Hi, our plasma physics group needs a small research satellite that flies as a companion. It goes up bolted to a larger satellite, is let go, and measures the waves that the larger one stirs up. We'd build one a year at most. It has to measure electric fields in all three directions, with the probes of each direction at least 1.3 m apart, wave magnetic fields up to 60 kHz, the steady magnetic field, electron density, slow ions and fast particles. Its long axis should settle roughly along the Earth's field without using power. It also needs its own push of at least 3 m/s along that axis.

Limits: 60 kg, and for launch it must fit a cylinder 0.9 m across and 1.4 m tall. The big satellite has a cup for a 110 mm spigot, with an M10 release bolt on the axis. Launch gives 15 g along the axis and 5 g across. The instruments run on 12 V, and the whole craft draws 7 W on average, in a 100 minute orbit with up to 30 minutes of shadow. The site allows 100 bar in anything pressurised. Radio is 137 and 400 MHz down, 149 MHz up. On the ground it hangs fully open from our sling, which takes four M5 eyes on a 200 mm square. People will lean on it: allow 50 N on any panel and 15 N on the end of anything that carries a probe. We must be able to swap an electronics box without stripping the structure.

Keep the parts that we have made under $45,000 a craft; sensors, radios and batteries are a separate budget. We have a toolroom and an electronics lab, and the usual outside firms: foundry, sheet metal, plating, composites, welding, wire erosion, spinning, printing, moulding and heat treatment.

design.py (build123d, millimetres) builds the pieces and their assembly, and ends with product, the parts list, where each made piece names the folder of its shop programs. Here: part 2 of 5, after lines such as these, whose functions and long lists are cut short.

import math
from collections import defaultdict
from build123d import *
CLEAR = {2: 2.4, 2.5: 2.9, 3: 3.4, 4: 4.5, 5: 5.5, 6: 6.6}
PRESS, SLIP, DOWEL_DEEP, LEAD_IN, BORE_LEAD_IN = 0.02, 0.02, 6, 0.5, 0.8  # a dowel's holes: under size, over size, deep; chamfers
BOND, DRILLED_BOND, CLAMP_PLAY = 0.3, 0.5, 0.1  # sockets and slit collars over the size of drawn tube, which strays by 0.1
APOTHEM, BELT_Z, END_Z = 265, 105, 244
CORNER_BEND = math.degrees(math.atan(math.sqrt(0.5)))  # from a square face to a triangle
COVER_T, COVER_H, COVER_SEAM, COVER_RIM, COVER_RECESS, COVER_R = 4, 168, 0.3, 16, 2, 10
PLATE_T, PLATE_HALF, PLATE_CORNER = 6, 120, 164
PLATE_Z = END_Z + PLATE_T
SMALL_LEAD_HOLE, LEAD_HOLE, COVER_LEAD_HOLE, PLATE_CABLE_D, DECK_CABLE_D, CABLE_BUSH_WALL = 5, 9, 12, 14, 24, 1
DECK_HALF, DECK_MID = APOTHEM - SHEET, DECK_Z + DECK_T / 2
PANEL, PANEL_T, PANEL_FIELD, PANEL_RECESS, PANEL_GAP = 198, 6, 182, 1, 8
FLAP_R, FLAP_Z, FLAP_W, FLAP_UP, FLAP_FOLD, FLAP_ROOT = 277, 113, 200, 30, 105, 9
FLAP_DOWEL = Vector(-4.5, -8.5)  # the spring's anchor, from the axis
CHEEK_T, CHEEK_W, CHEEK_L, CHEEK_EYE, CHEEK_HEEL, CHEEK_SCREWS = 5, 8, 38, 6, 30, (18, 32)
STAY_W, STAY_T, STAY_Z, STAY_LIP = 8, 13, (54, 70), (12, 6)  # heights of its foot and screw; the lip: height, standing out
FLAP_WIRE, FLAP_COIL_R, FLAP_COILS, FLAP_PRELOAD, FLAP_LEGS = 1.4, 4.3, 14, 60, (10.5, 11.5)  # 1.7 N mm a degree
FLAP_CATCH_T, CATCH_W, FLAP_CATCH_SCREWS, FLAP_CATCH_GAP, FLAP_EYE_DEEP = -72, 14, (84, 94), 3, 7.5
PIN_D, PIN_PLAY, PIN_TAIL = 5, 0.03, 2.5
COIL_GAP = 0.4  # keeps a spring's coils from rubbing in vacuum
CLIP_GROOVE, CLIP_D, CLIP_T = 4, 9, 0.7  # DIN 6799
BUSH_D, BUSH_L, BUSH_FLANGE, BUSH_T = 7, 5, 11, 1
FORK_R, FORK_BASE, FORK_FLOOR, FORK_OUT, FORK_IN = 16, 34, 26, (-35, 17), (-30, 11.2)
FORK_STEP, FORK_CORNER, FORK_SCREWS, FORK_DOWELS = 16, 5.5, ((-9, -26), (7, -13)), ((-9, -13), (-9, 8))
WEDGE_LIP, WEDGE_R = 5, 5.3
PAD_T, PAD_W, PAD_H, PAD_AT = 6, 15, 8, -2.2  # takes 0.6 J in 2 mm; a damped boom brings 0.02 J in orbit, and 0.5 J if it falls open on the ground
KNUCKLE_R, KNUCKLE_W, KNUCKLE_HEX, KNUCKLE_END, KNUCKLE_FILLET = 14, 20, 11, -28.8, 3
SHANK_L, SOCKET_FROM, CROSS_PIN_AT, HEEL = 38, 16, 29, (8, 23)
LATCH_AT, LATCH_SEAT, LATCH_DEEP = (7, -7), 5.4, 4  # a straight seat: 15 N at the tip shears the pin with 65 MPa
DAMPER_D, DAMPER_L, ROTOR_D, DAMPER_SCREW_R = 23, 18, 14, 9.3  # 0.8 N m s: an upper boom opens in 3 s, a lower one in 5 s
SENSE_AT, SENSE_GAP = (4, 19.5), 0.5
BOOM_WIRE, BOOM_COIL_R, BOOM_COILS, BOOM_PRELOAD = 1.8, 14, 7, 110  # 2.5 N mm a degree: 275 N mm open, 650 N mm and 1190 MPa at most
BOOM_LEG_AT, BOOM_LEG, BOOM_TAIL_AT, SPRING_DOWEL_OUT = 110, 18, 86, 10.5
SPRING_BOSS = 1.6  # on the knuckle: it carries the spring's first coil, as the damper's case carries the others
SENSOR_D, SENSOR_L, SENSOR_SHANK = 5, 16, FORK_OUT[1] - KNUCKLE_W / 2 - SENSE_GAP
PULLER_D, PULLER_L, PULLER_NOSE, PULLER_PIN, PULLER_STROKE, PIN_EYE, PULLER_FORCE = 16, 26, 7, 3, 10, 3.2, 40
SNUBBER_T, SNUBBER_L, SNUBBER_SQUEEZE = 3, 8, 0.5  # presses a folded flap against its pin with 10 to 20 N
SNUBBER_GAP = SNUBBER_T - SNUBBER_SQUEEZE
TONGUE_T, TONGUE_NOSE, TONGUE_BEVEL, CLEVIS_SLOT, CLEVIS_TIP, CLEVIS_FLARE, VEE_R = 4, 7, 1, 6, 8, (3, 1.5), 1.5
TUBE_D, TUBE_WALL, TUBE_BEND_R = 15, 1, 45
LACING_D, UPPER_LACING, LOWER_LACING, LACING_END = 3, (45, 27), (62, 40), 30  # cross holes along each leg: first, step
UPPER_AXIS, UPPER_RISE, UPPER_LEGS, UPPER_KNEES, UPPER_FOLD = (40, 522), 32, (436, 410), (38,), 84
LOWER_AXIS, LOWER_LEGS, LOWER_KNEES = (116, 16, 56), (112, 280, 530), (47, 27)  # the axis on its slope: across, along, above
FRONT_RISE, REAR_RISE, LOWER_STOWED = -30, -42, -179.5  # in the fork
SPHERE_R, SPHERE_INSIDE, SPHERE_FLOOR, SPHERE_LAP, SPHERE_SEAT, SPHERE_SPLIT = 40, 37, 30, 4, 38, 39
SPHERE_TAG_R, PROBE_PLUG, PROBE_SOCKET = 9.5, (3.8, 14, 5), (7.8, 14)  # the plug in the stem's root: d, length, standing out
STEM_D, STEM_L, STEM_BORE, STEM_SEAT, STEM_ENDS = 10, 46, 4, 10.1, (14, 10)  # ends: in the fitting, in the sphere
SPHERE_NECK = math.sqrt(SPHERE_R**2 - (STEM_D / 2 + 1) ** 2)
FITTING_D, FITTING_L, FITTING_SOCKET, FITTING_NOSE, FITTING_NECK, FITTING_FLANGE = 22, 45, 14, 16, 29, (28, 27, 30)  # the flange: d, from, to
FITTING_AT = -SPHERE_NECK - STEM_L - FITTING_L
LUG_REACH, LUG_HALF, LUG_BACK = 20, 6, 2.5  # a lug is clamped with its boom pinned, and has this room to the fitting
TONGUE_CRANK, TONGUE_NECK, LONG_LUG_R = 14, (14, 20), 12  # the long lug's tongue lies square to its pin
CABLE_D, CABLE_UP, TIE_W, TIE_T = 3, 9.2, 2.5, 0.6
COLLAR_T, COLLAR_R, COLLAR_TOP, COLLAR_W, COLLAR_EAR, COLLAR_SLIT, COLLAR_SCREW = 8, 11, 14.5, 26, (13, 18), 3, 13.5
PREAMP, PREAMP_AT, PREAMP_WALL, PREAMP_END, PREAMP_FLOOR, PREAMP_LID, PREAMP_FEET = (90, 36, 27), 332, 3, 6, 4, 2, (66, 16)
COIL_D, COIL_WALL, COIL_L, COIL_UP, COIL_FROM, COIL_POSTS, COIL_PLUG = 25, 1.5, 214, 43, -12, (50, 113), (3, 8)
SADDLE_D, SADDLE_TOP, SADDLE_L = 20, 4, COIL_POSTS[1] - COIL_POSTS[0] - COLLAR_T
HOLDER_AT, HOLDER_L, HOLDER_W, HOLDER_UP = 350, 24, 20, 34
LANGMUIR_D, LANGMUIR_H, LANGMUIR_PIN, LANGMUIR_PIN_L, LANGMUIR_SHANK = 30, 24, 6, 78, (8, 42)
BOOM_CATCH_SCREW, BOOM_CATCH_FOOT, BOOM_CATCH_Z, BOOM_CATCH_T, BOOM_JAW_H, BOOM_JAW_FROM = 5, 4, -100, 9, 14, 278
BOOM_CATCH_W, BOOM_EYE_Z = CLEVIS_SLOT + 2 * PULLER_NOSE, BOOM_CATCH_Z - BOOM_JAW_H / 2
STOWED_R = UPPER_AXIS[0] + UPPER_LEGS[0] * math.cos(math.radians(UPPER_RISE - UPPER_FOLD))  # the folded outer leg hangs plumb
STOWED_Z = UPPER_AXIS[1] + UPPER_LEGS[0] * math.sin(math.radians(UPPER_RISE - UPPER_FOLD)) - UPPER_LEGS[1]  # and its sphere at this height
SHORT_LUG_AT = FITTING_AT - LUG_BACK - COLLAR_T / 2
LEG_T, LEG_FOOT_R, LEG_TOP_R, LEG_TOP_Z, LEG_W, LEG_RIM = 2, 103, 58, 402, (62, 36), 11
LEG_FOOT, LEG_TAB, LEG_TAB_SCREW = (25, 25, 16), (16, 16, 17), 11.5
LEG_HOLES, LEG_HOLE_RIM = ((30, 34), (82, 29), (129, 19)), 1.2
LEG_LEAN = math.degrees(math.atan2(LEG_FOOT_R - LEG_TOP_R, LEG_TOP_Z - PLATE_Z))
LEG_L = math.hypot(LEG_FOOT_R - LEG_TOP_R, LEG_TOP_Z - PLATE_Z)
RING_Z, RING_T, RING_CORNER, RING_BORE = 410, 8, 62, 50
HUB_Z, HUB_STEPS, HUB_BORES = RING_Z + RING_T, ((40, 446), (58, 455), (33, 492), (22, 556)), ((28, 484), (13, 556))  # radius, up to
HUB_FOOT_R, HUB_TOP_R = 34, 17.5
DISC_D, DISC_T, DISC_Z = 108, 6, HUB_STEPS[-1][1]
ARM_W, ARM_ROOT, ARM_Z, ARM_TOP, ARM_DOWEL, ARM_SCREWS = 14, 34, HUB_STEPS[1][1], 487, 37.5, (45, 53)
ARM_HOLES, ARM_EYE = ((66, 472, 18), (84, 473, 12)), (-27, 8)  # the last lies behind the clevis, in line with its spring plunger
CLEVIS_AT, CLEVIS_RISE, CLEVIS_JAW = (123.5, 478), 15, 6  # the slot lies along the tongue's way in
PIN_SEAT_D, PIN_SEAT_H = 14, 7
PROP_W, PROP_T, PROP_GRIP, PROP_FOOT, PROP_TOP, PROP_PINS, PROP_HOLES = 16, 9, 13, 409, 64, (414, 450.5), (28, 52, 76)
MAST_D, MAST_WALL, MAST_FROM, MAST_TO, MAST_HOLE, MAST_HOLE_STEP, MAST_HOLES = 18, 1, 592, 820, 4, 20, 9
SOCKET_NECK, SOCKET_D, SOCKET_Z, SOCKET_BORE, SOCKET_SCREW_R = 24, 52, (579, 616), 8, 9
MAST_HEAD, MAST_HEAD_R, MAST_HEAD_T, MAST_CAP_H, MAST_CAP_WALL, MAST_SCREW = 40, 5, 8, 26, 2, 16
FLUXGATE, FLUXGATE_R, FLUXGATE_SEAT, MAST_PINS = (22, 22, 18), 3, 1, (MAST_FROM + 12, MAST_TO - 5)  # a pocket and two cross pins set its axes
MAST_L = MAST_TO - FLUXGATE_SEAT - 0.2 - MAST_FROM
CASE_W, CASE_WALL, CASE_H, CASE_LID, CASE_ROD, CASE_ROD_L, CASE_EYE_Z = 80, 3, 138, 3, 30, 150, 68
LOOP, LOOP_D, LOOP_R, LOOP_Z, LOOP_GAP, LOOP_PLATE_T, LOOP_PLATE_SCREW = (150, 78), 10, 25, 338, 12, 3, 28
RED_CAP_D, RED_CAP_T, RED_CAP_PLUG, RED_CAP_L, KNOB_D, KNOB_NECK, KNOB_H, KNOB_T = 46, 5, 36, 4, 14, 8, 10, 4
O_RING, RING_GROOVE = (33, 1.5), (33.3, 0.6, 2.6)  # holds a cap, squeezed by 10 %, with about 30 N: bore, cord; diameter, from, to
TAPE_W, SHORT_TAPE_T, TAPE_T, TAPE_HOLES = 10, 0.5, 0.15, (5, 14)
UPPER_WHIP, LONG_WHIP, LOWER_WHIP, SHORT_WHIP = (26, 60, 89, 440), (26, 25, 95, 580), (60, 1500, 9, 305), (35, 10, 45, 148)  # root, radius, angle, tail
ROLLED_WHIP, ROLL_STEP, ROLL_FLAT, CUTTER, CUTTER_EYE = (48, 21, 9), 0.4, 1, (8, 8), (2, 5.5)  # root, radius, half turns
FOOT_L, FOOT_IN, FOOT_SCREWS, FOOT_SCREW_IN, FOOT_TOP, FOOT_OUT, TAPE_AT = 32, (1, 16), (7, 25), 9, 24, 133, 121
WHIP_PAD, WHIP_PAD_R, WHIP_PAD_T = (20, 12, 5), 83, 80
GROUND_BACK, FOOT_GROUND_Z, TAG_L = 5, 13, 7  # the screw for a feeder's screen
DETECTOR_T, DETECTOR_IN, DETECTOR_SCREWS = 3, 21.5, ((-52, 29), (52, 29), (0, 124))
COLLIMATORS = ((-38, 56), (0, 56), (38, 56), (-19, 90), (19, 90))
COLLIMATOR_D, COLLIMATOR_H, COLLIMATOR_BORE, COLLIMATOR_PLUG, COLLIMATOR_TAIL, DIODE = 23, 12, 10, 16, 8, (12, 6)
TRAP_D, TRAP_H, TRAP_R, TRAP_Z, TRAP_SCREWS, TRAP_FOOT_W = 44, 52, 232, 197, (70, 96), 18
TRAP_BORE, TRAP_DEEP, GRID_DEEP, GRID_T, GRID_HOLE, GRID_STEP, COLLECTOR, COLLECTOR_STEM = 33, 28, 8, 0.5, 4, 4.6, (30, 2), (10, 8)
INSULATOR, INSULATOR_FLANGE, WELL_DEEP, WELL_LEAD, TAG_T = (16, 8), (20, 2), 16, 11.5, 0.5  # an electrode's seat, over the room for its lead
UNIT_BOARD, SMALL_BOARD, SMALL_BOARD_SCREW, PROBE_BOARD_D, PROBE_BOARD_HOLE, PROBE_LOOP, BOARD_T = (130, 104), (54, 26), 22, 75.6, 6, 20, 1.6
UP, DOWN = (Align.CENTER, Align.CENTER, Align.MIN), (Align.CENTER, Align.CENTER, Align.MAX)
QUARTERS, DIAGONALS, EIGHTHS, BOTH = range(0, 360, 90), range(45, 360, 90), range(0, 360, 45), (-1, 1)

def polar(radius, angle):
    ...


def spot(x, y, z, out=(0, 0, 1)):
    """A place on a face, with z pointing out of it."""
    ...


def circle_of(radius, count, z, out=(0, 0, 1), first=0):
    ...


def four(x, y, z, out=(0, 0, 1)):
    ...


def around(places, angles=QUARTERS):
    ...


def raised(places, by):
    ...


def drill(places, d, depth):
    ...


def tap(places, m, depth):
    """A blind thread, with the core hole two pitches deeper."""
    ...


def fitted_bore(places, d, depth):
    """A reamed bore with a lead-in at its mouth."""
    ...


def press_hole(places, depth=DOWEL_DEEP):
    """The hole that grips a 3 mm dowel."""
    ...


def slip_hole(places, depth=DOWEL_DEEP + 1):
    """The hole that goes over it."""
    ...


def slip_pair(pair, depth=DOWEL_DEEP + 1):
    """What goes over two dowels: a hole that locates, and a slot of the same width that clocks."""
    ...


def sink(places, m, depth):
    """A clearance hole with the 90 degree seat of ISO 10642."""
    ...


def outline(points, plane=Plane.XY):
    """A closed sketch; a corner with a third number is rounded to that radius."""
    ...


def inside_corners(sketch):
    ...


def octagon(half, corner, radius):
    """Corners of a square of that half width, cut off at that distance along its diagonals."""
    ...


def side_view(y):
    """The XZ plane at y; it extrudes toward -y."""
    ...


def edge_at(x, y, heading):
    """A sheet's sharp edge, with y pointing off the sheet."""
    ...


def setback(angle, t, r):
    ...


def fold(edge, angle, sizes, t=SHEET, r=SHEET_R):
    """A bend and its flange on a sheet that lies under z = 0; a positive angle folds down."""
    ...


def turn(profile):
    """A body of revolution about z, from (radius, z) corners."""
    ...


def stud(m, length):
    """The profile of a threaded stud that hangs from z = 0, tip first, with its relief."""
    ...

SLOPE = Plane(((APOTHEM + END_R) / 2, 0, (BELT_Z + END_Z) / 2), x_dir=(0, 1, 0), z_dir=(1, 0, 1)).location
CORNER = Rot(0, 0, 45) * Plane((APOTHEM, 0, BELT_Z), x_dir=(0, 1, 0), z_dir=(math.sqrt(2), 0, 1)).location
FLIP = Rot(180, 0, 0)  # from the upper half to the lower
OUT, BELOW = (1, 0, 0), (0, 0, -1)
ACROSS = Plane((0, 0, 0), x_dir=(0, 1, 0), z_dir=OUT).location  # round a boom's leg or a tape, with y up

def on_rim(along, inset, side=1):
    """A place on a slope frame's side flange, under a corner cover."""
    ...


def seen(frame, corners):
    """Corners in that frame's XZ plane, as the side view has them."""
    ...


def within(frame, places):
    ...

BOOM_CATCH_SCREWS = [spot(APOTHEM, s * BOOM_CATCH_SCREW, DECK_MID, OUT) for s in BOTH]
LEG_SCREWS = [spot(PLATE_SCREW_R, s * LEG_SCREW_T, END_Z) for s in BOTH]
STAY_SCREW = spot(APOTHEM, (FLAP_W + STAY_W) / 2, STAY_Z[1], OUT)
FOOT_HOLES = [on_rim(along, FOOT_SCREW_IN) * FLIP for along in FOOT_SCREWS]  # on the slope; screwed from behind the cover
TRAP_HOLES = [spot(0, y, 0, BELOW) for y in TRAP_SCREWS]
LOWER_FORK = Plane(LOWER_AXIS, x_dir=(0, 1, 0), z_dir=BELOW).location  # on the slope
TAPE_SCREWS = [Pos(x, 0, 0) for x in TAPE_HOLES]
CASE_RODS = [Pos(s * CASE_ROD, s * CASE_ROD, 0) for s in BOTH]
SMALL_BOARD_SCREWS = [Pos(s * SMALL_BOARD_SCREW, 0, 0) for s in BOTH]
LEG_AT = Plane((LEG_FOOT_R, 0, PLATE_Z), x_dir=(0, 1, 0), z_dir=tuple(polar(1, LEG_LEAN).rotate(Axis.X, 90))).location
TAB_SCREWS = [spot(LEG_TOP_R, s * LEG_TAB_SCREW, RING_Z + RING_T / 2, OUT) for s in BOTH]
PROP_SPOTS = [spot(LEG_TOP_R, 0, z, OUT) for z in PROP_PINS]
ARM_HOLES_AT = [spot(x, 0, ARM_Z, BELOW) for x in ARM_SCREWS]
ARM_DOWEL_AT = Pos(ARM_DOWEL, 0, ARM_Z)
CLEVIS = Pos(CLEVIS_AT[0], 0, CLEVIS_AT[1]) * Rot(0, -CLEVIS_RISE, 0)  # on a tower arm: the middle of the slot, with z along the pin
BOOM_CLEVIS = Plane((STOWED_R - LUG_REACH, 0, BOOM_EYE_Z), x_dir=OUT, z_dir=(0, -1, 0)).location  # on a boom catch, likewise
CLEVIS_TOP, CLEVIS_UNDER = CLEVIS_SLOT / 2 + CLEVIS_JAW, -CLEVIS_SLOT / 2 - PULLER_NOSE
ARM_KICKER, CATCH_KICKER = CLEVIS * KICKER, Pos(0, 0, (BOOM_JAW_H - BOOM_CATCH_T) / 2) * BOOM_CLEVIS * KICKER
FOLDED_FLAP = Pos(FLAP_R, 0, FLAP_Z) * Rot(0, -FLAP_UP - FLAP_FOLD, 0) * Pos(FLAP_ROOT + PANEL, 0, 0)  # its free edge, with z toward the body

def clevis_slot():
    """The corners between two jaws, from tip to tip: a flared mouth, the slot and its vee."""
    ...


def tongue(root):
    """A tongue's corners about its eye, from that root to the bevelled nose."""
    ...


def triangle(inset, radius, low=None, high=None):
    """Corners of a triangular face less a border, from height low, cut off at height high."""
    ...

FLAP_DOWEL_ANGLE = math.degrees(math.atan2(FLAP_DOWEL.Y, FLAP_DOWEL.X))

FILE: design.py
def make_flap_cheek():
    """x runs along the flap from the hinge axis; when the flap is open, the heel hangs beside the belt panel and lies on its buffer."""
    heel = [(-CHEEK_EYE, 0, 0), (-CHEEK_EYE, -CHEEK_HEEL, 0), (-1, -CHEEK_HEEL, 0), (CHEEK_EYE - 1, 0, 0)]
    with BuildPart() as cheek:
        with BuildSketch():
            Circle(CHEEK_EYE)
            with Locations((CHEEK_L / 2, 0)):
                RectangleRounded(CHEEK_L, CHEEK_W, 2)
            add(outline([Vector(p).rotate(Axis.Z, -FLAP_UP) for p in heel]))
        extrude(amount=CHEEK_T)
        fitted_bore([Pos(0, 0, CHEEK_T)], PIN_D, CHEEK_T)
        drill([Pos(x, 0, CHEEK_T) for x in CHEEK_SCREWS], CLEAR[2.5], CHEEK_T)
    return cheek.part


def make_flap_stay():
    """Ground equipment: its lip stands 0.4 in front of an open flap's heel, and bears the 345 N of a push under the flap's free edge."""
    face, heel, low, (high, out) = APOTHEM + STAY_T, FLAP_R - 1, FLAP_Z - CHEEK_HEEL - 2, STAY_LIP
    lip = [(face, low - out), (face + out, low), (face + out, low + high), (heel + high * CHEEK_EYE / CHEEK_HEEL, low + high), (heel, low, 2)]
    with BuildPart() as stay:
        extrude(outline([(APOTHEM, STAY_Z[0]), (face, STAY_Z[0]), *lip, (APOTHEM, low)], side_view(FLAP_W / 2 + STAY_W)), STAY_W)
        drill(raised([STAY_SCREW], STAY_T), CLEAR[3], STAY_T)
    return stay.part


FLAP_GRIP, FORK_GRIP = FLAP_W + 2 * CHEEK_T, FORK_OUT[1] - FORK_OUT[0]


def grooved_pin(grip):
    """Ground rod with the groove for a DIN 6799 clip at each end."""
    r, groove, tip = (PIN_D - PIN_PLAY) / 2, grip / 2 + 0.1, grip / 2 + PIN_TAIL
    end = [(r, groove), (CLIP_GROOVE / 2, groove), (CLIP_GROOVE / 2, groove + 0.8), (r, groove + 0.8), (r, tip - 0.4), (r - 0.4, tip), (0, tip)]
    with BuildPart() as pin:
        turn(end + [(x, -z) for x, z in reversed(end)])
    return pin.part


def make_flap_pin():
    return grooved_pin(FLAP_GRIP)


def torsion_spring(wire, radius, angle, legs):
    """A right-hand coil up z from the x axis, with a straight leg at each end."""
    pitch = wire + COIL_GAP
    with BuildPart() as spring:
        with BuildLine():
            Line((radius, -legs[0]), (radius, 0))
            for k in range(math.ceil(angle / 360)):
                coil = Helix(pitch, pitch * min(1, angle / 360 - k), radius, center=(0, 0, k * pitch))
            Line(coil @ 1, coil @ 1 + polar(legs[1], angle + 90))
        with BuildSketch(Plane((radius, -legs[0], 0), z_dir=(0, 1, 0))):
            Circle(wire / 2)
        sweep()
    return spring.part


# One leg of the flap's spring bears on the dowel, the other on the flap's edge
FLAP_SPRING_FROM = FLAP_DOWEL_ANGLE + math.degrees(math.acos((FLAP_COIL_R + FLAP_WIRE / 2 + 3 / 2) / FLAP_DOWEL.length))
FLAP_SPRING_TO = FLAP_UP - 90 + math.degrees(math.atan2(PANEL_T / 2, FLAP_ROOT) + math.asin((FLAP_COIL_R + FLAP_WIRE / 2) / math.hypot(PANEL_T / 2, FLAP_ROOT)))
FLAP_SPRING = (FLAP_WIRE, FLAP_COIL_R, 360 * FLAP_COILS + FLAP_SPRING_TO - FLAP_SPRING_FROM, FLAP_LEGS)


def make_flap_spring():
    return torsion_spring(*FLAP_SPRING)


FLAP_SEAT = PANEL_T / 2 + SNUBBER_GAP
FLAP_PULLER = FOLDED_FLAP * spot(FLAP_CATCH_GAP + PULLER_NOSE, 0, 0, (-1, 0, 0))


def make_flap_catch():
    """Holds the pin puller in line with the folded flap; its slanted nose carries the snubber, under the flap's rim."""
    face, back, heel = FLAP_CATCH_GAP, FLAP_CATCH_GAP + PULLER_NOSE, FLAP_CATCH_SCREWS[0] - 6
    wall = seen(FOLDED_FLAP, [(-6, FLAP_SEAT), (face, FLAP_SEAT), (face, -7, 1), (back, -7, 1), (back, 0)])
    root = wall[-1][0] - (wall[-1][1] - PLATE_Z - 4)
    with BuildPart() as catch:
        extrude(outline([(heel, PLATE_Z), (wall[0][0], PLATE_Z), *wall[:-1], (root, PLATE_Z + 4, 2), (heel, PLATE_Z + 4)], side_view(CATCH_W / 2)), CATCH_W)
        drill([FLAP_PULLER * FLIP], 8, PULLER_NOSE)
        drill([Pos(r, 0, PLATE_Z + 4) for r in FLAP_CATCH_SCREWS], CLEAR[3], 4)
    return catch.part


def make_snubber():
    with BuildPart() as pad:
        Box(SNUBBER_T, SNUBBER_L, SNUBBER_T, align=UP)
    return pad.part


# Tower and mast


def make_tower_leg():
    """The web's outer face lies on z = 0, with y up the web from its foot."""
    taper = math.degrees(math.atan2(LEG_W[0] - LEG_W[1], 2 * LEG_L))
    half = lambda y: (LEG_W[0] + (LEG_W[1] - LEG_W[0]) * y / LEG_L) / 2
    rim = setback(90, LEG_T, LEG_T) / math.cos(math.radians(taper))
    knee = LEG_T / math.cos(math.radians(LEG_LEAN))  # the foot's upper face meets the web here
    low, high = knee + setback(LEG_LEAN - 90, LEG_T, LEG_T), LEG_L - setback(-LEG_LEAN, LEG_T, LEG_T)
    neck = LEG_L - 10
    with BuildPart() as leg:
        right = [(half(low) - rim, low), (half(neck) - rim, neck), (LEG_TAB[0], high - 3), (LEG_TAB[0], high)]
        extrude(outline(right + [(-x, y) for x, y in reversed(right)]), -LEG_T)
        middle = (low + neck) / 2
        for s in BOTH:
            fold(edge_at(s * half(middle), middle, 90 - s * (90 - taper)), 90, ((neck - low) / 2 - 4, (neck - low) / 2 - 4, LEG_RIM), LEG_T, LEG_T)
        fold(edge_at(0, knee, -90), LEG_LEAN - 90, LEG_FOOT, LEG_T, LEG_T)
        fold(edge_at(0, LEG_L, 90), -LEG_LEAN, LEG_TAB, LEG_T, LEG_T)
        for y, d in LEG_HOLES:
            drill([Pos(0, y, 0)], d, LEG_T)
            with Locations((0, y, 0)):
                Cone(d / 2, d / 2 + LEG_HOLE_RIM, LEG_HOLE_RIM, align=DOWN, mode=Mode.SUBTRACT)
        drill(within(LEG_AT, raised(LEG_SCREWS, PLATE_T + LEG_T)), CLEAR[4], LEG_T)
        drill(within(LEG_AT, TAB_SCREWS + PROP_SPOTS[:1]), CLEAR[3], LEG_T)
    return leg.part


def make_tower_ring():
    with BuildPart() as ring:
        extrude(outline(octagon(LEG_TOP_R - LEG_T, RING_CORNER, 3), Plane.XY.offset(RING_Z)), RING_T)
        drill([Pos(0, 0, HUB_Z)], RING_BORE, RING_T)
        drill(circle_of(HUB_FOOT_R, 4, HUB_Z, first=45), CLEAR[4], RING_T)
        tap(around(raised(TAB_SCREWS, -LEG_T)), 3, 7.5)
        press_hole(around(raised(PROP_SPOTS[:1], -LEG_T)))
    return ring.part


def make_hub_column():
    outside, z = [], HUB_Z
    for radius, top in HUB_STEPS:
        outside += [(radius, z), (radius, top)]
        z = top
    (wide, step), (narrow, top) = HUB_BORES
    with BuildPart() as hub:
        turn(outside + [(narrow, top), (narrow, step), (wide, step), (wide, HUB_Z)])
        tap(circle_of(HUB_FOOT_R, 4, HUB_Z, BELOW, 45) + circle_of(HUB_TOP_R, 4, top, first=45), 4, 10)
        drill(around(ARM_FLANGE_HOLES, DIAGONALS), CLEAR[3], ARM_Z - HUB_STEPS[0][1])
        press_hole(around([ARM_DOWEL_AT], DIAGONALS))
        tap(around(PROP_SPOTS[1:]), 4, 9)
    return hub.part


ARM_FLANGE_HOLES = raised(ARM_HOLES_AT, ARM_Z - HUB_STEPS[0][1])
DISC_FORK_HOLES, DISC_FORK_DOWELS = ([Pos(UPPER_AXIS[0] + x, y, DISC_Z + DISC_T) for x, y in pattern] for pattern in (FORK_SCREWS, FORK_DOWELS))
SOCKET_SCREWS, SOCKET_DOWELS = (circle_of(SOCKET_SCREW_R, 2, 0, BELOW, first) for first in (0, 90))
SOCKET_AT = Pos(0, 0, DISC_Z + DISC_T)
DISC_SOCKET_DOWELS = [SOCKET_AT * p * FLIP for p in SOCKET_DOWELS]


def make_hub_disc():
    with BuildPart() as disc:
        with Locations((0, 0, DISC_Z)):
            Cylinder(DISC_D / 2, DISC_T, align=UP)
        drill([SOCKET_AT], LEAD_HOLE, DISC_T)
        drill([SOCKET_AT * p * FLIP for p in SOCKET_SCREWS], CLEAR[3], DISC_T)
        slip_pair(DISC_SOCKET_DOWELS)
        sink(circle_of(HUB_TOP_R, 4, DISC_Z + DISC_T, first=45), 4, DISC_T)
        drill(around(DISC_FORK_HOLES), CLEAR[4], DISC_T)
        press_hole(around(DISC_FORK_DOWELS))
    return disc.part


def make_tower_arm():
    """Hold-down for a lower boom, x along the diagonal. The pin rises through the tongue from one jaw into the other."""
    tip, (eye, eye_d) = CLEVIS_TIP, ARM_EYE
    jaws = [(-tip, CLEVIS_UNDER), (tip, CLEVIS_UNDER, 2), *clevis_slot(), (tip, CLEVIS_TOP, 1), (-tip, CLEVIS_TOP)]
    with BuildPart() as arm:
        extrude(outline([(ARM_ROOT, ARM_Z), (LEG_TOP_R, ARM_Z), *seen(CLEVIS, jaws), (ARM_ROOT, ARM_TOP)], side_view(ARM_W / 2)), ARM_W)
        for x, z, d in (*ARM_HOLES, (*seen(CLEVIS, [(eye, 0)])[0], eye_d)):
            drill([spot(x, ARM_W / 2, z, (0, 1, 0))], d, ARM_W)
        tap(ARM_HOLES_AT, 3, 8.5)
        slip_hole([ARM_DOWEL_AT * FLIP])
        drill([CLEVIS * Pos(0, 0, CLEVIS_TOP)], 8, CLEVIS_TOP - CLEVIS_UNDER)
        drill([CLEVIS * spot(0, 0, 0, OUT)], 4, -eye)
    return arm.part


def make_pin_seat():
    """Takes the tip of the puller's pin in the upper jaw."""
    r, bore = PIN_SEAT_D / 2, PIN_EYE / 2
    with BuildPart() as seat:
        turn([(bore, LEAD_IN - CLEVIS_JAW), (bore + LEAD_IN, -CLEVIS_JAW), *stud(8, CLEVIS_JAW), (r, 0), (r, PIN_SEAT_H - LEAD_IN), (r - LEAD_IN, PIN_SEAT_H), (bore, PIN_SEAT_H)])
    return seat.part


def make_boom_prop():
    """Ground equipment: it carries an open boom. A short dowel keeps it upright, and its screw bears the 610 N of a push on the boom's tip."""
    top = Vector(*UPPER_AXIS) + polar(PROP_TOP, UPPER_RISE) + polar(TUBE_D / 2, UPPER_RISE - 90)
    half, knee = polar(PROP_T * 0.7, UPPER_RISE), Vector(LEG_TOP_R, ARM_Z + 1)
    start, end = knee + Vector(PROP_GRIP, 0), top + half
    way = (end - start).normalized()
    with BuildPart() as prop:
        extrude(outline([(LEG_TOP_R, PROP_FOOT), (LEG_TOP_R + PROP_T - 2, PROP_FOOT), start - Vector(0, 11), start, end, top - half, knee], side_view(PROP_W / 2)), PROP_W)
        for at, m in zip(PROP_SPOTS, (3, 4)):
            drill([at * FLIP], CLEAR[m], 2 * PROP_T)
        drill([spot((start + way * s).X, 0, (start + way * s).Y, (way.Y, 0, -way.X)) for s in PROP_HOLES], 6, 2 * PROP_T)
    return prop.part


def mast_pin(z, r):
    """Where a cross pin goes in, from that radius."""
    return spot(r, 0, z, OUT)


def make_mast_socket():
    """Its neck stands on the hub's disc at z = 0, on two dowels."""
    low, high, seat, pin = (z - DISC_Z - DISC_T for z in (*SOCKET_Z, MAST_FROM, MAST_PINS[0]))
    r, bore = SOCKET_D / 2, (MAST_D + BOND) / 2
    with BuildPart() as socket:
        turn([(SOCKET_BORE / 2, 0), (SOCKET_NECK / 2, 0), (SOCKET_NECK / 2, low), (r - 1, low), (r, low + 1), (r, high - 1), (r - 1, high),
              (bore + LEAD_IN, high), (bore, high - LEAD_IN), (bore, seat), (SOCKET_BORE / 2, seat)])
        tap(SOCKET_SCREWS, 3, 8)
        press_hole(SOCKET_DOWELS)
        press_hole([mast_pin(pin, r)], r)
    return socket.part


def make_mast():
    with BuildPart() as mast:
        with BuildSketch():
            Circle(MAST_D / 2)
            Circle(MAST_D / 2 - MAST_WALL, mode=Mode.SUBTRACT)
        extrude(amount=MAST_L)
        first = SOCKET_Z[1] - MAST_FROM + MAST_HOLE_STEP / 2
        drill([Rot(0, 0, 90 * (k % 2)) * spot(MAST_D / 2, 0, first + k * MAST_HOLE_STEP / 2, OUT) for k in range(2 * MAST_HOLES)], MAST_HOLE, MAST_D)
        slip_hole([mast_pin(z - MAST_FROM, MAST_D / 2) for z in MAST_PINS])
    return mast.part


MAST_SCREWS = [spot(s * MAST_SCREW, s * MAST_SCREW, 0, BELOW) for s in BOTH]

def make_mast_head():
    with BuildPart() as head:
        with BuildSketch():
            RectangleRounded(MAST_HEAD, MAST_HEAD, MAST_HEAD_R)
        extrude(amount=MAST_HEAD_T)
        with BuildSketch(Plane.XY.offset(MAST_HEAD_T)):
            RectangleRounded(FLUXGATE[0] + 0.1, FLUXGATE[1] + 0.1, FLUXGATE_R)
        extrude(amount=-FLUXGATE_SEAT, mode=Mode.SUBTRACT)
        drill([Pos(0, 0, MAST_HEAD_T)], MAST_D + BOND, MAST_HEAD_T)
        press_hole([mast_pin(MAST_PINS[1] - MAST_TO + MAST_HEAD_T, MAST_HEAD / 2)], MAST_HEAD / 2)
        drill(MAST_SCREWS, CLEAR[2], MAST_HEAD_T)
    return head.part


def make_mast_cap():
    with BuildPart() as cap:
        with BuildSketch():
            RectangleRounded(MAST_HEAD, MAST_HEAD, MAST_HEAD_R)
        extrude(amount=MAST_CAP_H)
        drill([FLIP], MAST_HEAD - 2 * MAST_CAP_WALL, MAST_CAP_H - MAST_CAP_WALL)
        tap(MAST_SCREWS, 2, 6)
    return cap.part


LOOP_AT = Plane((0, -CASE_W / 2, LOOP_Z - PLATE_Z), x_dir=(1, 0, 0), z_dir=(0, -1, 0)).location  # on the tower case
LOOP_PLATE_SCREWS = [Pos(s * LOOP_PLATE_SCREW, 0, 0) for s in BOTH]
LOOP_SCREWS = [Pos(s * LOOP[0] / 2, 0, 0) for s in BOTH]
LOOP_LEAD = Pos(0, -LOOP[1] / 2 - 14, 0)
CASE_EYE = spot(-CASE_W / 2, 12, CASE_EYE_Z, (-1, 0, 0))


def make_tower_case():
    with BuildPart() as case:
        with BuildSketch():
            Rectangle(CASE_W, CASE_W)
            Rectangle(CASE_W - 2 * CASE_WALL, CASE_W - 2 * CASE_WALL, mode=Mode.SUBTRACT)
        extrude(amount=CASE_H)
        drill([LOOP_AT * p for p in LOOP_PLATE_SCREWS], 3, CASE_WALL)
        fitted_bore([CASE_EYE], RED_CAP_PLUG, CASE_WALL)  # the hand hole to the loop's preamplifier
        drill([LOOP_AT * LOOP_LEAD], LEAD_HOLE, CASE_WALL)
    return case.part


def make_tower_lid():
    with BuildPart() as lid:
        with BuildSketch():
            RectangleRounded(CASE_W, CASE_W, 2)
            Circle(LEAD_HOLE / 2, mode=Mode.SUBTRACT)
        extrude(amount=CASE_LID)
        drill(raised(CASE_RODS, CASE_LID), CLEAR[4], CASE_LID)
    return lid.part


def make_loop_plate():
    with BuildPart() as plate:
        with BuildSketch():
            RectangleRounded(LOOP[0] + LOOP_D, LOOP[1] + LOOP_D, LOOP_R + LOOP_D / 2)
        extrude(amount=LOOP_PLATE_T)
        drill(raised(LOOP_PLATE_SCREWS + LOOP_SCREWS, LOOP_PLATE_T), CLEAR[3], LOOP_PLATE_T)
    return plate.part


def make_loop_aerial():
    """One turn of rod, open at the bottom, on an insulating plate."""
    x, y = LOOP[0] / 2, LOOP[1] / 2
    with BuildPart() as loop:
        with BuildLine():
            FilletPolyline((LOOP_GAP / 2, -y), (x, -y), (x, y), (-x, y), (-x, -y), (-LOOP_GAP / 2, -y), radius=LOOP_R)
        with BuildSketch(Plane((LOOP_GAP / 2, -y, 0), z_dir=OUT)):
            Circle(LOOP_D / 2)
        sweep()
        tap([p * FLIP for p in raised(LOOP_SCREWS, -LOOP_D / 2)], 3, 6.5)
    return loop.part


def make_red_cap():
    plug, root, (near, far), top = RED_CAP_PLUG / 2 - 0.1, RING_GROOVE[0] / 2, RING_GROOVE[1:], RED_CAP_T + KNOB_H
    with BuildPart() as cap:
        turn([(0, -RED_CAP_L), (plug - LEAD_IN, -RED_CAP_L), (plug, LEAD_IN - RED_CAP_L), (plug, -far), (root, -far), (root, -near), (plug, -near), (plug, 0),
              (RED_CAP_D / 2, 0), (RED_CAP_D / 2, RED_CAP_T - 1), (RED_CAP_D / 2 - 1, RED_CAP_T),
              (KNOB_NECK / 2, RED_CAP_T), (KNOB_NECK / 2, top - KNOB_T), (KNOB_D / 2, top - KNOB_T), (KNOB_D / 2, top - 1), (KNOB_D / 2 - 1, top), (0, top)])
    return cap.part


# Boom hinges: the axis is y, the fork's base lies toward +z, and the boom opens toward +x


def on_axis(y, x=0, z=0, side=1):
    return spot(x, y, z, (0, side, 0))


DAMPER_SCREWS = [Pos(0, s * DAMPER_SCREW_R, 0) for s in BOTH]
DAMPER_AT = Plane((0, FORK_IN[0], 0), x_dir=OUT, z_dir=(0, 1, 0)).location  # on the far cheek, inside the spring
DAMPER_HOLES = [DAMPER_AT * p * FLIP for p in raised(DAMPER_SCREWS, FORK_OUT[0] - FORK_IN[0])]
FORK_DOWELS_AT = [Pos(x, y, FORK_BASE) for x, y in FORK_DOWELS]


def make_fork():
    gap, middle = FORK_IN[1] - FORK_IN[0], sum(FORK_IN) / 2
    with BuildPart() as fork:
        with BuildSketch(side_view(FORK_OUT[1])):
            Circle(FORK_R)
            Rectangle(2 * FORK_R, FORK_BASE, align=(Align.CENTER, Align.MIN))
        extrude(amount=FORK_GRIP)
        with Locations((0, middle, FORK_STEP)):
            Box(2 * FORK_R, gap, FORK_STEP + FORK_R, align=DOWN, mode=Mode.SUBTRACT)
        with BuildSketch(Plane.XY.offset(FORK_STEP)):
            with Locations((FORK_R - PAD_T, middle)):
                RectangleRounded(2 * FORK_R, gap, FORK_CORNER)
        extrude(amount=FORK_FLOOR - FORK_STEP, mode=Mode.SUBTRACT)
        fitted_bore([on_axis(FORK_OUT[1])], PIN_D, FORK_GRIP)
        drill([on_axis(FORK_OUT[1], *LATCH_AT)], 8, FORK_OUT[1] - FORK_IN[1])
        drill([on_axis(FORK_OUT[1], *SENSE_AT)], SENSOR_D, FORK_OUT[1] - FORK_IN[1])
        drill(DAMPER_HOLES, CLEAR[2], FORK_IN[0] - FORK_OUT[0])
        tap([Pos(x, y, FORK_BASE) for x, y in FORK_SCREWS], 4, 9.5)
        slip_pair(FORK_DOWELS_AT)
    return fork.part


def sole():
    """Where a foot stands on a cover's rim, as (across, above) on the slope: inner edge, outer edge, and up to the foot's side."""
    inner, outer = ((on_rim(0, inset) * Pos(0, 0, COVER_T)).position for inset in FOOT_IN)
    return [(inner.X, inner.Z), (outer.X, outer.Z), (FOOT_OUT, outer.Z + (FOOT_OUT - outer.X) * math.sqrt(2))]


WEDGE_SCREWS = [LOWER_FORK * Pos(x, y, FORK_BASE + WEDGE_LIP) for x, y in FORK_SCREWS]
WEDGE_DOWELS = [LOWER_FORK * Pos(x, y, FORK_BASE) * FLIP for x, y in FORK_DOWELS]


def make_fork_wedge():
    """Stands on a cover's rim and holds a lower boom's fork over the panel's edge; drawn on the slope."""
    top, inner = LOWER_AXIS[2] - FORK_BASE, LOWER_AXIS[0] + FORK_OUT[0]
    with BuildPart() as wedge:
        extrude(outline(sole() + [(FOOT_OUT, top), (inner, top), (inner, top - WEDGE_LIP), (sole()[0][0], top - WEDGE_LIP, WEDGE_R)], side_view(FOOT_L)), FOOT_L)
        tap(raised(FOOT_HOLES, -COVER_T), 4, 9.5)
        sink(WEDGE_SCREWS, 4, WEDGE_LIP)
        press_hole(WEDGE_DOWELS)
    return wedge.part


SPRING_DOWEL = polar(BOOM_COIL_R + BOOM_WIRE / 2 + 3 / 2, BOOM_LEG_AT) + polar(SPRING_DOWEL_OUT, BOOM_LEG_AT - 90)
BOOM_TAIL = (FORK_STEP - (BOOM_COIL_R + BOOM_WIRE / 2) * polar(1, BOOM_TAIL_AT).Y) / polar(1, BOOM_TAIL_AT).X  # its tip bears on the fork's step
BOOM_SPRING = (BOOM_WIRE, BOOM_COIL_R, 360 * (BOOM_COILS + 1) + BOOM_TAIL_AT - BOOM_LEG_AT, (BOOM_LEG, BOOM_TAIL))


def knuckle(rise):
    """The boom's root: heel, latch seat and the damper's hexagon are alike in all, the shank leaves at that angle."""
    with BuildPart() as root:
        with BuildSketch(side_view(KNUCKLE_W / 2)) as side:
            Circle(KNUCKLE_R)
            Rectangle(SHANK_L, KNUCKLE_W, rotation=rise, align=(Align.MIN, Align.CENTER))
            add(outline([(0, 0), (KNUCKLE_R, 0), (HEEL[0], HEEL[1]), (0, HEEL[1])]))
            fillet(inside_corners(side), KNUCKLE_FILLET)
        extrude(amount=KNUCKLE_W)
        with BuildSketch(side_view(-KNUCKLE_W / 2)):
            Circle(DAMPER_D / 2)
        extrude(amount=SPRING_BOSS)
        with BuildSketch(side_view(-KNUCKLE_W / 2)):
            RegularPolygon(KNUCKLE_HEX / 2, 6, major_radius=False)
        extrude(amount=-KNUCKLE_END - KNUCKLE_W / 2)
        fitted_bore([on_axis(KNUCKLE_W / 2)], BUSH_D, KNUCKLE_W / 2 - KNUCKLE_END)
        drill([on_axis(KNUCKLE_W / 2, *LATCH_AT)], LATCH_SEAT, LATCH_DEEP)
        drill([on_axis(-KNUCKLE_W / 2, SPRING_DOWEL.X, SPRING_DOWEL.Y, -1)], 3 - PRESS, 7)
        fitted_bore([Rot(0, -rise, 0) * spot(SHANK_L, 0, 0, OUT)], TUBE_D + DRILLED_BOND, SHANK_L - SOCKET_FROM)
        drill([Rot(0, -rise, 0) * on_axis(KNUCKLE_W / 2, CROSS_PIN_AT)], 3 - PRESS, KNUCKLE_W)
    return root.part


def make_upper_knuckle():
    return knuckle(UPPER_RISE)


def make_front_knuckle():
    return knuckle(FRONT_RISE)


def make_rear_knuckle():
    return knuckle(REAR_RISE)


def make_hinge_pin():
    return grooved_pin(FORK_GRIP)


def make_boom_spring():
    return torsion_spring(*BOOM_SPRING)


def make_stop_pad():
    with BuildPart() as pad:
        Box(PAD_W, PAD_H, PAD_T, align=UP)
    return pad.part


def make_boom_catch():
    """Reaches out under a belt panel. A folded upper boom's blade stands between its jaws, and the pin goes across through both, so that it holds every way."""
    foot, top, half = APOTHEM + BOOM_CATCH_FOOT, 5 - DECK_MID, BOOM_CATCH_W / 2
    eye, tip = STOWED_R - LUG_REACH, STOWED_R - LUG_REACH + CLEVIS_TIP
    jaws = [(tip, -half, 1), *[(eye + x, *rest) for x, *rest in clevis_slot()], (tip, half, 1)]
    with BuildPart() as catch:
        for root, high in ((APOTHEM, BOOM_CATCH_T), (BOOM_JAW_FROM, BOOM_JAW_H)):
            extrude(outline([(root, -half), *jaws, (root, half)], Plane.XY.offset(BOOM_CATCH_Z)), -high)
        extrude(outline([(APOTHEM, -half), (foot, -half), (foot, half), (APOTHEM, half)], Plane.XY.offset(BOOM_CATCH_Z)), top - BOOM_CATCH_Z)
        drill([BOOM_CLEVIS * spot(0, 0, -half, BELOW)], 8, half)
        drill([BOOM_CLEVIS * Pos(0, 0, half)], PIN_EYE, half)
        drill([CATCH_KICKER * Pos(0, 0, TONGUE_NOSE)], 4, eye - APOTHEM)
        drill([FLIP * p for p in raised(BOOM_CATCH_SCREWS, BOOM_CATCH_FOOT)], CLEAR[3], BOOM_CATCH_FOOT)
    return catch.part


# Booms and probes


def stations(legs, knees):
    """A frame at the hinge and at each knee, with x along the next leg, and one at the sphere, with z along the last."""
    frames = [Pos()]
    for leg, knee in zip(legs, (*knees, 90)):
        frames.append(frames[-1] * Pos(leg, 0, 0) * Rot(0, knee, 0))
    return frames


def boom(legs, knees, lacing):
    *bends, tip = stations(legs, knees)
    with BuildPart() as tube:
        with BuildLine():
            FilletPolyline((SOCKET_FROM, 0, 0), *[f.position for f in bends[1:]], (tip * Pos(0, 0, FITTING_AT + FITTING_SOCKET)).position, radius=TUBE_BEND_R)
        with BuildSketch(Plane.YZ.offset(SOCKET_FROM)):
            Circle(TUBE_D / 2)
            Circle(TUBE_D / 2 - TUBE_WALL, mode=Mode.SUBTRACT)
        sweep()
        drill([on_axis(TUBE_D / 2, CROSS_PIN_AT)], 3.2, TUBE_D)
        first, step = lacing
        free = (*legs[:-1], int(legs[-1] + FITTING_AT))
        drill([frame * on_axis(TUBE_D / 2, x) for frame, leg in zip(bends, free) for x in range(first, leg - LACING_END, step)], LACING_D, TUBE_D)
    return tube.part


def make_upper_boom():
    return boom(UPPER_LEGS, UPPER_KNEES, UPPER_LACING)


def make_lower_boom():
    return boom(LOWER_LEGS, LOWER_KNEES, LOWER_LACING)


FITTING_PORT = FITTING_SOCKET + 5.5
PORT_AT, STEM_SCREW = spot(-FITTING_D / 2, 0, FITTING_PORT, (-1, 0, 0)), spot(0, FITTING_D / 2, FITTING_L - 9, (0, 1, 0))


def make_tip_fitting():
    r, bore, floor = FITTING_D / 2, (TUBE_D + BOND) / 2, FITTING_L - STEM_ENDS[0]
    rim, low, high = FITTING_FLANGE[0] / 2, *FITTING_FLANGE[1:]
    with BuildPart() as fitting:
        turn([(bore + LEAD_IN, 0), (r, 0), (r, low), (rim, low), (rim, high), (r, high), (r, FITTING_L - 6), (FITTING_NOSE / 2, FITTING_L),
              (STEM_SEAT / 2, FITTING_L), (STEM_SEAT / 2, floor), (4, floor), (4, FITTING_NECK), (6, FITTING_NECK), (6, FITTING_SOCKET), (bore, FITTING_SOCKET), (bore, LEAD_IN)])
        drill([PORT_AT], LEAD_HOLE, r)  # the probe's cable goes in here
        drill([STEM_SCREW], 3, r)
    return fitting.part


def make_probe_stem():
    """The insulator between boom and sphere: 175 MPa under a shock of 100 g. Stem and sphere pull off as one probe, with the plug in the stem's root."""
    with BuildPart() as stem:
        with BuildSketch(Plane.XY.offset(-STEM_ENDS[0])):
            Circle(STEM_D / 2)
            Circle(STEM_BORE / 2, mode=Mode.SUBTRACT)
        extrude(amount=STEM_L + sum(STEM_ENDS))
    return stem.part


def on_sphere(radius, z):
    return (math.sqrt(radius**2 - z**2), z)


SPHERE_TAG = Pos(-SPHERE_TAG_R, 0, -SPHERE_FLOOR) * Rot(0, 0, 180)


def make_sphere_base():
    """The half on the stem, with a seat for the preamplifier's board, and a thread in its bare floor for the tag of the board's input."""
    spigot, floor, ledge = SPHERE_SPLIT - 0.03, on_sphere(SPHERE_INSIDE, -SPHERE_FLOOR), on_sphere(SPHERE_INSIDE, -BOARD_T)
    with BuildPart() as half:
        with BuildSketch(Plane.XZ):
            with BuildLine():
                RadiusArc(on_sphere(SPHERE_R, -SPHERE_NECK), (SPHERE_R, 0), -SPHERE_R)
                Polyline((SPHERE_R, 0), (spigot, 0), (spigot, SPHERE_LAP - 0.2), (SPHERE_SEAT, SPHERE_LAP - 0.2), (SPHERE_SEAT, -BOARD_T), ledge)
                RadiusArc(ledge, floor, SPHERE_INSIDE)
                Polyline(floor, (STEM_SEAT / 2, -SPHERE_FLOOR), (STEM_SEAT / 2, -SPHERE_NECK), on_sphere(SPHERE_R, -SPHERE_NECK))
            make_face()
        revolve(axis=Axis.Z)
        tap([SPHERE_TAG], 3, 5.5)
    return half.part


def make_sphere_cap():
    ledge, floor = on_sphere(SPHERE_INSIDE, SPHERE_LAP), on_sphere(SPHERE_INSIDE, SPHERE_FLOOR)
    with BuildPart() as half:
        with BuildSketch(Plane.XZ):
            with BuildLine():
                RadiusArc((SPHERE_R, 0), (0, SPHERE_R), -SPHERE_R)
                Polyline((0, SPHERE_R), (0, SPHERE_FLOOR), floor)
                RadiusArc(floor, ledge, SPHERE_INSIDE)
                Polyline(ledge, (SPHERE_SPLIT, SPHERE_LAP), (SPHERE_SPLIT, 0), (SPHERE_R, 0))
            make_face()
        revolve(axis=Axis.Z)
    return half.part


CLAMP_SCREW = spot(COLLAR_EAR[0] / 2, -COLLAR_SCREW, 0, OUT)


def slit_collar(top, far_ear=3, notch=True, radius=COLLAR_R, lean=0):
    """A collar round the boom, y up, with a notch for the cable; top is the sketch of what it carries. The bore may lean toward the slit."""
    with BuildSketch(Plane.XY.offset(-COLLAR_T / 2)) as ring:
        Circle(radius)
        Rectangle(*COLLAR_EAR, align=(Align.CENTER, Align.MAX))
        add(top)
        Rectangle(COLLAR_SLIT, COLLAR_EAR[1], align=(Align.CENTER, Align.MAX), mode=Mode.SUBTRACT)
        if notch:
            SlotCenterPoint((0, 0), (0, CABLE_UP), CABLE_D + 1, mode=Mode.SUBTRACT)
    extrude(ring.sketch, COLLAR_T)
    drill([Rot(lean, 0, 0) * Pos(0, 0, COLLAR_T)], TUBE_D + CLAMP_PLAY, 2 * COLLAR_T)
    drill([CLAMP_SCREW], far_ear, COLLAR_EAR[0])
    drill([CLAMP_SCREW], CLEAR[3], COLLAR_EAR[0] / 2)


def make_short_lug():
    """The eye of an upper boom: a collar, and a blade that reaches along the boom into the catch."""
    drop, blade = STOWED_Z - SHORT_LUG_AT - BOOM_EYE_Z, lambda root: [(x - LUG_REACH, y) for x, y in tongue(root)]
    with BuildPart() as lug:
        slit_collar(outline(blade(LUG_REACH)), notch=False)
        extrude(outline(blade(TONGUE_NOSE)), drop + LUG_HALF)
        fitted_bore([on_axis(-TONGUE_T / 2, -LUG_REACH, drop, -1)], PIN_EYE, TONGUE_T)
    return lug.part


# A folded lower boom passes its tower arm aslant. The long lug lies parallel to the slot, a crank's height under it, where the tube crosses
STOWED_TIP = (Rot(0, 0, -45) * CLEVIS).inverse() * FLIP * SLOPE * LOWER_FORK * Rot(0, -LOWER_STOWED, 0) * stations(LOWER_LEGS, LOWER_KNEES)[-1]
STOWED_WAY = Plane(STOWED_TIP).z_dir
LONG_LUG_LEAN = STOWED_WAY.get_angle(Vector(0, 0, 1))
LONG_LUG_AT = Pos(STOWED_TIP.position - STOWED_WAY * (STOWED_TIP.position.Z + TONGUE_CRANK) / STOWED_WAY.Z) * Rot(0, 0, 90 + math.degrees(math.atan2(STOWED_WAY.Y, STOWED_WAY.X)))


def make_long_lug():
    """The eye of a lower boom: a collar, a neck, and the tongue that goes into the clevis."""
    eye, (near, far) = LONG_LUG_AT.inverse(), TONGUE_NECK
    bar = lambda start, end: outline([(start, LUG_HALF), (start, -LUG_HALF), (end, -LUG_HALF), (end, LUG_HALF)], Plane(eye * Pos(0, 0, -TONGUE_CRANK)))
    with BuildPart() as lug:
        slit_collar(bar(near, LONG_LUG_AT.position.X - LUG_HALF), notch=False, radius=LONG_LUG_R, lean=LONG_LUG_LEAN)
        extrude(bar(near, far), TONGUE_CRANK)
        extrude(outline(tongue(far), Plane(eye * side_view(LUG_HALF).location)), 2 * LUG_HALF)
        fitted_bore([eye * spot(0, 0, -TONGUE_T / 2, BELOW)], PIN_EYE, TONGUE_T)
    return lug.part


def make_box_collar():
    with BuildPart() as collar:
        slit_collar(outline([(-COLLAR_R, 0), (COLLAR_R, 0), (COLLAR_W / 2, COLLAR_TOP), (-COLLAR_W / 2, COLLAR_TOP)]))
        tap([spot(s * PREAMP_FEET[1] / 2, COLLAR_TOP, 0, (0, 1, 0)) for s in BOTH], 3, 5.5)
    return collar.part


def make_coil_post():
    with BuildSketch() as top:
        Rectangle(COLLAR_EAR[0], COIL_UP, align=(Align.CENTER, Align.MIN))
        with Locations((0, COIL_UP)):
            Circle(COIL_D / 2 + 2.5)
            Circle(COIL_D / 2 + 0.1, mode=Mode.SUBTRACT)
    with BuildPart() as post:
        slit_collar(top.sketch, CLEAR[3])  # laminate takes a nut, not a thread
    return post.part


def make_coil_saddle():
    """Lies under the boom between a coil's two posts; the cable runs over it."""
    with BuildPart() as saddle:
        with BuildSketch():
            Circle(SADDLE_D / 2)
            Circle((TUBE_D + BOND) / 2, mode=Mode.SUBTRACT)
            with Locations((0, SADDLE_TOP)):
                Rectangle(SADDLE_D, SADDLE_D, align=(Align.CENTER, Align.MIN), mode=Mode.SUBTRACT)
        extrude(amount=SADDLE_L)
    return saddle.part


def make_coil_sleeve():
    with BuildPart() as tube:
        turn([(COIL_D / 2 - COIL_WALL, 0), (COIL_D / 2, 0), (COIL_D / 2, COIL_L), (COIL_D / 2 - COIL_WALL, COIL_L)])
    return tube.part


def make_coil_plug():
    (head, deep), plug = COIL_PLUG, COIL_D / 2 - COIL_WALL - 0.1
    with BuildPart() as end:
        turn([(2, -deep), (plug - LEAD_IN, -deep), (plug, LEAD_IN - deep), (plug, 0), (COIL_D / 2, 0), (COIL_D / 2, head - 1.5), (COIL_D / 2 - 1.5, head), (2, head)])
    return end.part


PREAMP_LID_SCREWS = four(PREAMP[0] / 2 - 3, PREAMP[1] / 2 - 3, 0)
PREAMP_FLOOR_SCREWS = four(PREAMP_FEET[0] / 2, PREAMP_FEET[1] / 2, PREAMP_FLOOR)
PREAMP_SOCKETS = [spot(s * PREAMP[0] / 2, 0, PREAMP[2] / 2, (s, 0, 0)) for s in BOTH]


def make_preamp_case():
    with BuildPart() as case:
        with BuildSketch():
            RectangleRounded(*PREAMP[:2], 2)
        extrude(amount=PREAMP[2])
        with BuildSketch(Plane.XY.offset(PREAMP_FLOOR)):
            RectangleRounded(PREAMP[0] - 2 * PREAMP_END, PREAMP[1] - 2 * PREAMP_WALL, 3.5)
        extrude(amount=PREAMP[2], mode=Mode.SUBTRACT)
        tap(raised(PREAMP_LID_SCREWS, PREAMP[2]), 2, 5)
        drill(PREAMP_FLOOR_SCREWS, CLEAR[3], PREAMP_FLOOR)
        drill(raised(SMALL_BOARD_SCREWS, PREAMP_FLOOR), 3, PREAMP_FLOOR)
        drill(PREAMP_SOCKETS, 8, PREAMP_END)
    return case.part


def make_preamp_lid():
    with BuildPart() as lid:
        with BuildSketch():
            RectangleRounded(*PREAMP[:2], 2)
        extrude(amount=PREAMP_LID)
        drill(raised(PREAMP_LID_SCREWS, PREAMP_LID), CLEAR[2], PREAMP_LID)
    return lid.part


HOLDER_TOP = Rot(0, UPPER_RISE, 0) * Pos(0, 0, HOLDER_UP)  # level when the boom is open


def make_probe_holder():
    x, z = HOLDER_L / 2, TUBE_D / 2 + 3.5
    top = [polar(HOLDER_UP, 90 - UPPER_RISE) + polar(s * HOLDER_W / 2, -UPPER_RISE) for s in BOTH]
    with BuildPart() as holder:
        extrude(outline([(-x, -z, 3), (x, -z, 3), (x, z, 4), top[1], top[0], (-x, z)], side_view(HOLDER_W / 2)), HOLDER_W)
        fitted_bore([spot(x, 0, 0, OUT)], TUBE_D + BOND, HOLDER_L)
        tap([HOLDER_TOP], 6, 11)
    return holder.part


def well(mouth):
    """The inner profile under an electrode's insulator, from its mouth to the axis."""
    bore = (INSULATOR[0] + BOND) / 2
    return [(bore + LEAD_IN, mouth), (bore, mouth - LEAD_IN), (bore, mouth - WELL_DEEP), (0, mouth - WELL_DEEP)]


def well_lead(r, mouth):
    return spot(-r, 0, mouth - WELL_LEAD, (-1, 0, 0))


def make_langmuir_body():
    r = LANGMUIR_D / 2
    with BuildPart() as body:
        turn([(0, -9), *stud(6, 9), (r - 1, 0), (r, 1), (r, LANGMUIR_H - 1), (r - 1, LANGMUIR_H), *well(LANGMUIR_H)])
        drill([well_lead(r, LANGMUIR_H)], SMALL_LEAD_HOLE, r)
    return body.part


def make_electrode_insulator():
    """Carries the Langmuir pin or the trap's collector on one screw, which also holds the lead's tag."""
    (d, length), (flange, t), bore = INSULATOR, INSULATOR_FLANGE, CLEAR[3] / 2
    with BuildPart() as insulator:
        turn([(bore, -length), (d / 2 - LEAD_IN, -length), (d / 2, LEAD_IN - length), (d / 2, 0), (flange / 2, 0), (flange / 2, t), (bore, t)])
    return insulator.part


def make_langmuir_pin():
    r, shank, step = LANGMUIR_PIN / 2, LANGMUIR_SHANK[0] / 2, LANGMUIR_SHANK[1]
    with BuildPart() as pin:
        turn([(0, 0), (shank, 0), (shank, step), (r, step + shank - r), (r, LANGMUIR_PIN_L - LEAD_IN), (r - LEAD_IN, LANGMUIR_PIN_L), (0, LANGMUIR_PIN_L)])
        tap([FLIP], 3, 7)
    return pin.part


# Aerials and outside sensors


def whip(root, radius, angle, tail, t=TAPE_T):
    """A spring tape along x on z = 0 with a rounded tip."""
    back = setback(angle, t, radius)
    with BuildPart() as tape:
        Box(root, TAPE_W, t, align=(Align.MIN, Align.CENTER, Align.MIN))
        fold(Pos(0, 0, t) * edge_at(root + back, 0, 0), angle, (TAPE_W / 2, TAPE_W / 2, back + tail), t, radius)
        fillet([e for e in tape.edges() if abs(e.length - t) < 0.01 and e.center().Z < tape.part.bounding_box().min.Z + t], 0.4 * TAPE_W)
        drill(raised(TAPE_SCREWS, t), CLEAR[3], t)
    return tape.part


ROLL_RADII = [ROLLED_WHIP[1] - k * ROLL_STEP / 2 for k in range(ROLLED_WHIP[2])]


def make_rolled_whip():
    """A long whip as it is stowed, in half turns that each lie inside the last; it springs straight when its cord is cut."""
    end, section = Pos(ROLLED_WHIP[0], 0, 0), [(-TAPE_W / 2, 0), (TAPE_W / 2, 0), (TAPE_W / 2, TAPE_T), (-TAPE_W / 2, TAPE_T)]
    with BuildPart() as tape:
        Box(ROLLED_WHIP[0], TAPE_W, TAPE_T, align=(Align.MIN, Align.CENTER, Align.MIN))
        for radius in ROLL_RADII:
            revolve(outline(section, Plane(end * ACROSS)), Axis((0, 0, -radius), (0, 1, 0)).located(end), 180)
            end = end * Pos(0, 0, -2 * radius) * Rot(0, 180, 0)
            extrude(outline(section, Plane(end * ACROSS)), ROLL_FLAT)
            end = end * Pos(ROLL_FLAT, 0, 0)
        drill(raised(TAPE_SCREWS, TAPE_T), CLEAR[3], TAPE_T)
    return tape.part


def make_upper_whip():
    return whip(*UPPER_WHIP)


def make_long_whip():
    return whip(*LONG_WHIP)


def make_lower_whip():
    return whip(*LOWER_WHIP)


def make_short_whip():
    """Stands free at launch, with 180 MPa under 15 g."""
    return whip(*SHORT_WHIP, SHORT_TAPE_T)


# A tape stands on a pad at either end of its foot, along the slope's normal
TAPE_SEATS = [Plane((TAPE_AT, y, FOOT_TOP - TAPE_HOLES[1] - 4), x_dir=(0, 0, 1), z_dir=(0, way, 0)).location for y, way in ((FOOT_L, 1), (0, -1))]
CUTTER_SEAT, FOOT_GROUND = Pos(TAPE_AT, FOOT_L / 2, FOOT_TOP), Pos(FOOT_OUT, FOOT_L / 2, FOOT_GROUND_Z) * ACROSS


def make_whip_foot():
    with BuildPart() as foot:
        extrude(outline(sole() + [(FOOT_OUT, FOOT_TOP, 3), (sole()[0][0], FOOT_TOP, 3)], side_view(FOOT_L)), FOOT_L)
        tap(raised(FOOT_HOLES, -COVER_T), 4, 9.5)
        tap([seat * p for seat in TAPE_SEATS for p in TAPE_SCREWS], 3, 8)
        tap([CUTTER_SEAT], 5, 7.5)
        tap([FOOT_GROUND], 3, 6.5)
    return foot.part


def make_whip_pad():
    with BuildPart() as pad:
        Box(*WHIP_PAD, align=(Align.MIN, Align.CENTER, Align.MIN))
        drill(raised(TAPE_SCREWS, WHIP_PAD[2]), CLEAR[3], WHIP_PAD[2])
    return pad.part


def make_detector_plate():
    with BuildPart() as plate:
        extrude(outline(triangle(DETECTOR_IN, 5)), -DETECTOR_T)
        drill([Pos(*p) for p in COLLIMATORS], COLLIMATOR_PLUG + 0.3, DETECTOR_T)
        drill([Pos(s * COLLIMATORS[4][0], COLLIMATORS[0][1] + 12, 0) for s in BOTH] + [Pos(0, COLLIMATORS[4][1] - 9, 0)], 10, DETECTOR_T)
        drill([Pos(*p) for p in DETECTOR_SCREWS], 3, DETECTOR_T)
    return plate.part

def make_collimator():
    r, plug, seat = COLLIMATOR_D / 2, COLLIMATOR_PLUG / 2, DIODE[0] / 2 + 0.05
    with BuildPart() as tube:
        turn([(seat, -COLLIMATOR_TAIL), (plug - LEAD_IN, -COLLIMATOR_TAIL), (plug, LEAD_IN - COLLIMATOR_TAIL), (plug, 0), (r, 0), (r, COLLIMATOR_H - 1), (r - 1, COLLIMATOR_H),
              (COLLIMATOR_BORE / 2, COLLIMATOR_H), (COLLIMATOR_BORE / 2, DIODE[1] - COLLIMATOR_TAIL), (seat, DIODE[1] - COLLIMATOR_TAIL)])
    return tube.part


TRAP_AT = CORNER.inverse() * Rot(0, 0, 45) * Pos(TRAP_R, 0, TRAP_Z)  # on its cover, with z along the craft's axis


def make_trap_foot():
    """A wedge between the cover's recess and the trap; drawn on the cover."""
    floor, (low, high) = COVER_T - COVER_RECESS, TRAP_SCREWS
    tip = (TRAP_AT * Pos(12, 0, 0)).position
    heel = tip.Y + (tip.Z - floor) * math.tan(math.radians(CORNER_BEND))
    with BuildPart() as foot:
        extrude(outline([(low - 6, floor), (heel - 2, floor), (heel - 2, floor + 2 * math.sqrt(2)), (tip.Y, tip.Z), (low - 6, floor + 14)], Plane.YZ.offset(-TRAP_FOOT_W / 2)), TRAP_FOOT_W)
        tap(raised(TRAP_HOLES, -floor), 4, 7.5)
        tap([TRAP_AT], 6, 11)
    return foot.part


def make_ion_trap():
    r, mouth, bore = TRAP_D / 2, RED_CAP_PLUG / 2, TRAP_BORE / 2
    with BuildPart() as can:
        turn([(0, -9), *stud(6, 9), (r - 1, 0), (r, 1), (r, TRAP_H), (mouth + LEAD_IN, TRAP_H), (mouth, TRAP_H - LEAD_IN), (mouth, TRAP_H - GRID_DEEP),
              (bore, TRAP_H - GRID_DEEP), (bore, TRAP_H - TRAP_DEEP), *well(TRAP_H - TRAP_DEEP)])
        drill([well_lead(r, TRAP_H - TRAP_DEEP)], SMALL_LEAD_HOLE, r)
    return can.part


def make_trap_grid():
    """Lies at the can's potential, and screens the collector's bias from the plasma."""
    with BuildPart() as grid:
        Cylinder((RED_CAP_PLUG - 2 * BOND) / 2, GRID_T, align=UP)
        drill([p for k in range(4) for p in circle_of(k * GRID_STEP, 6 * k or 1, GRID_T)], GRID_HOLE, GRID_T)
    return grid.part
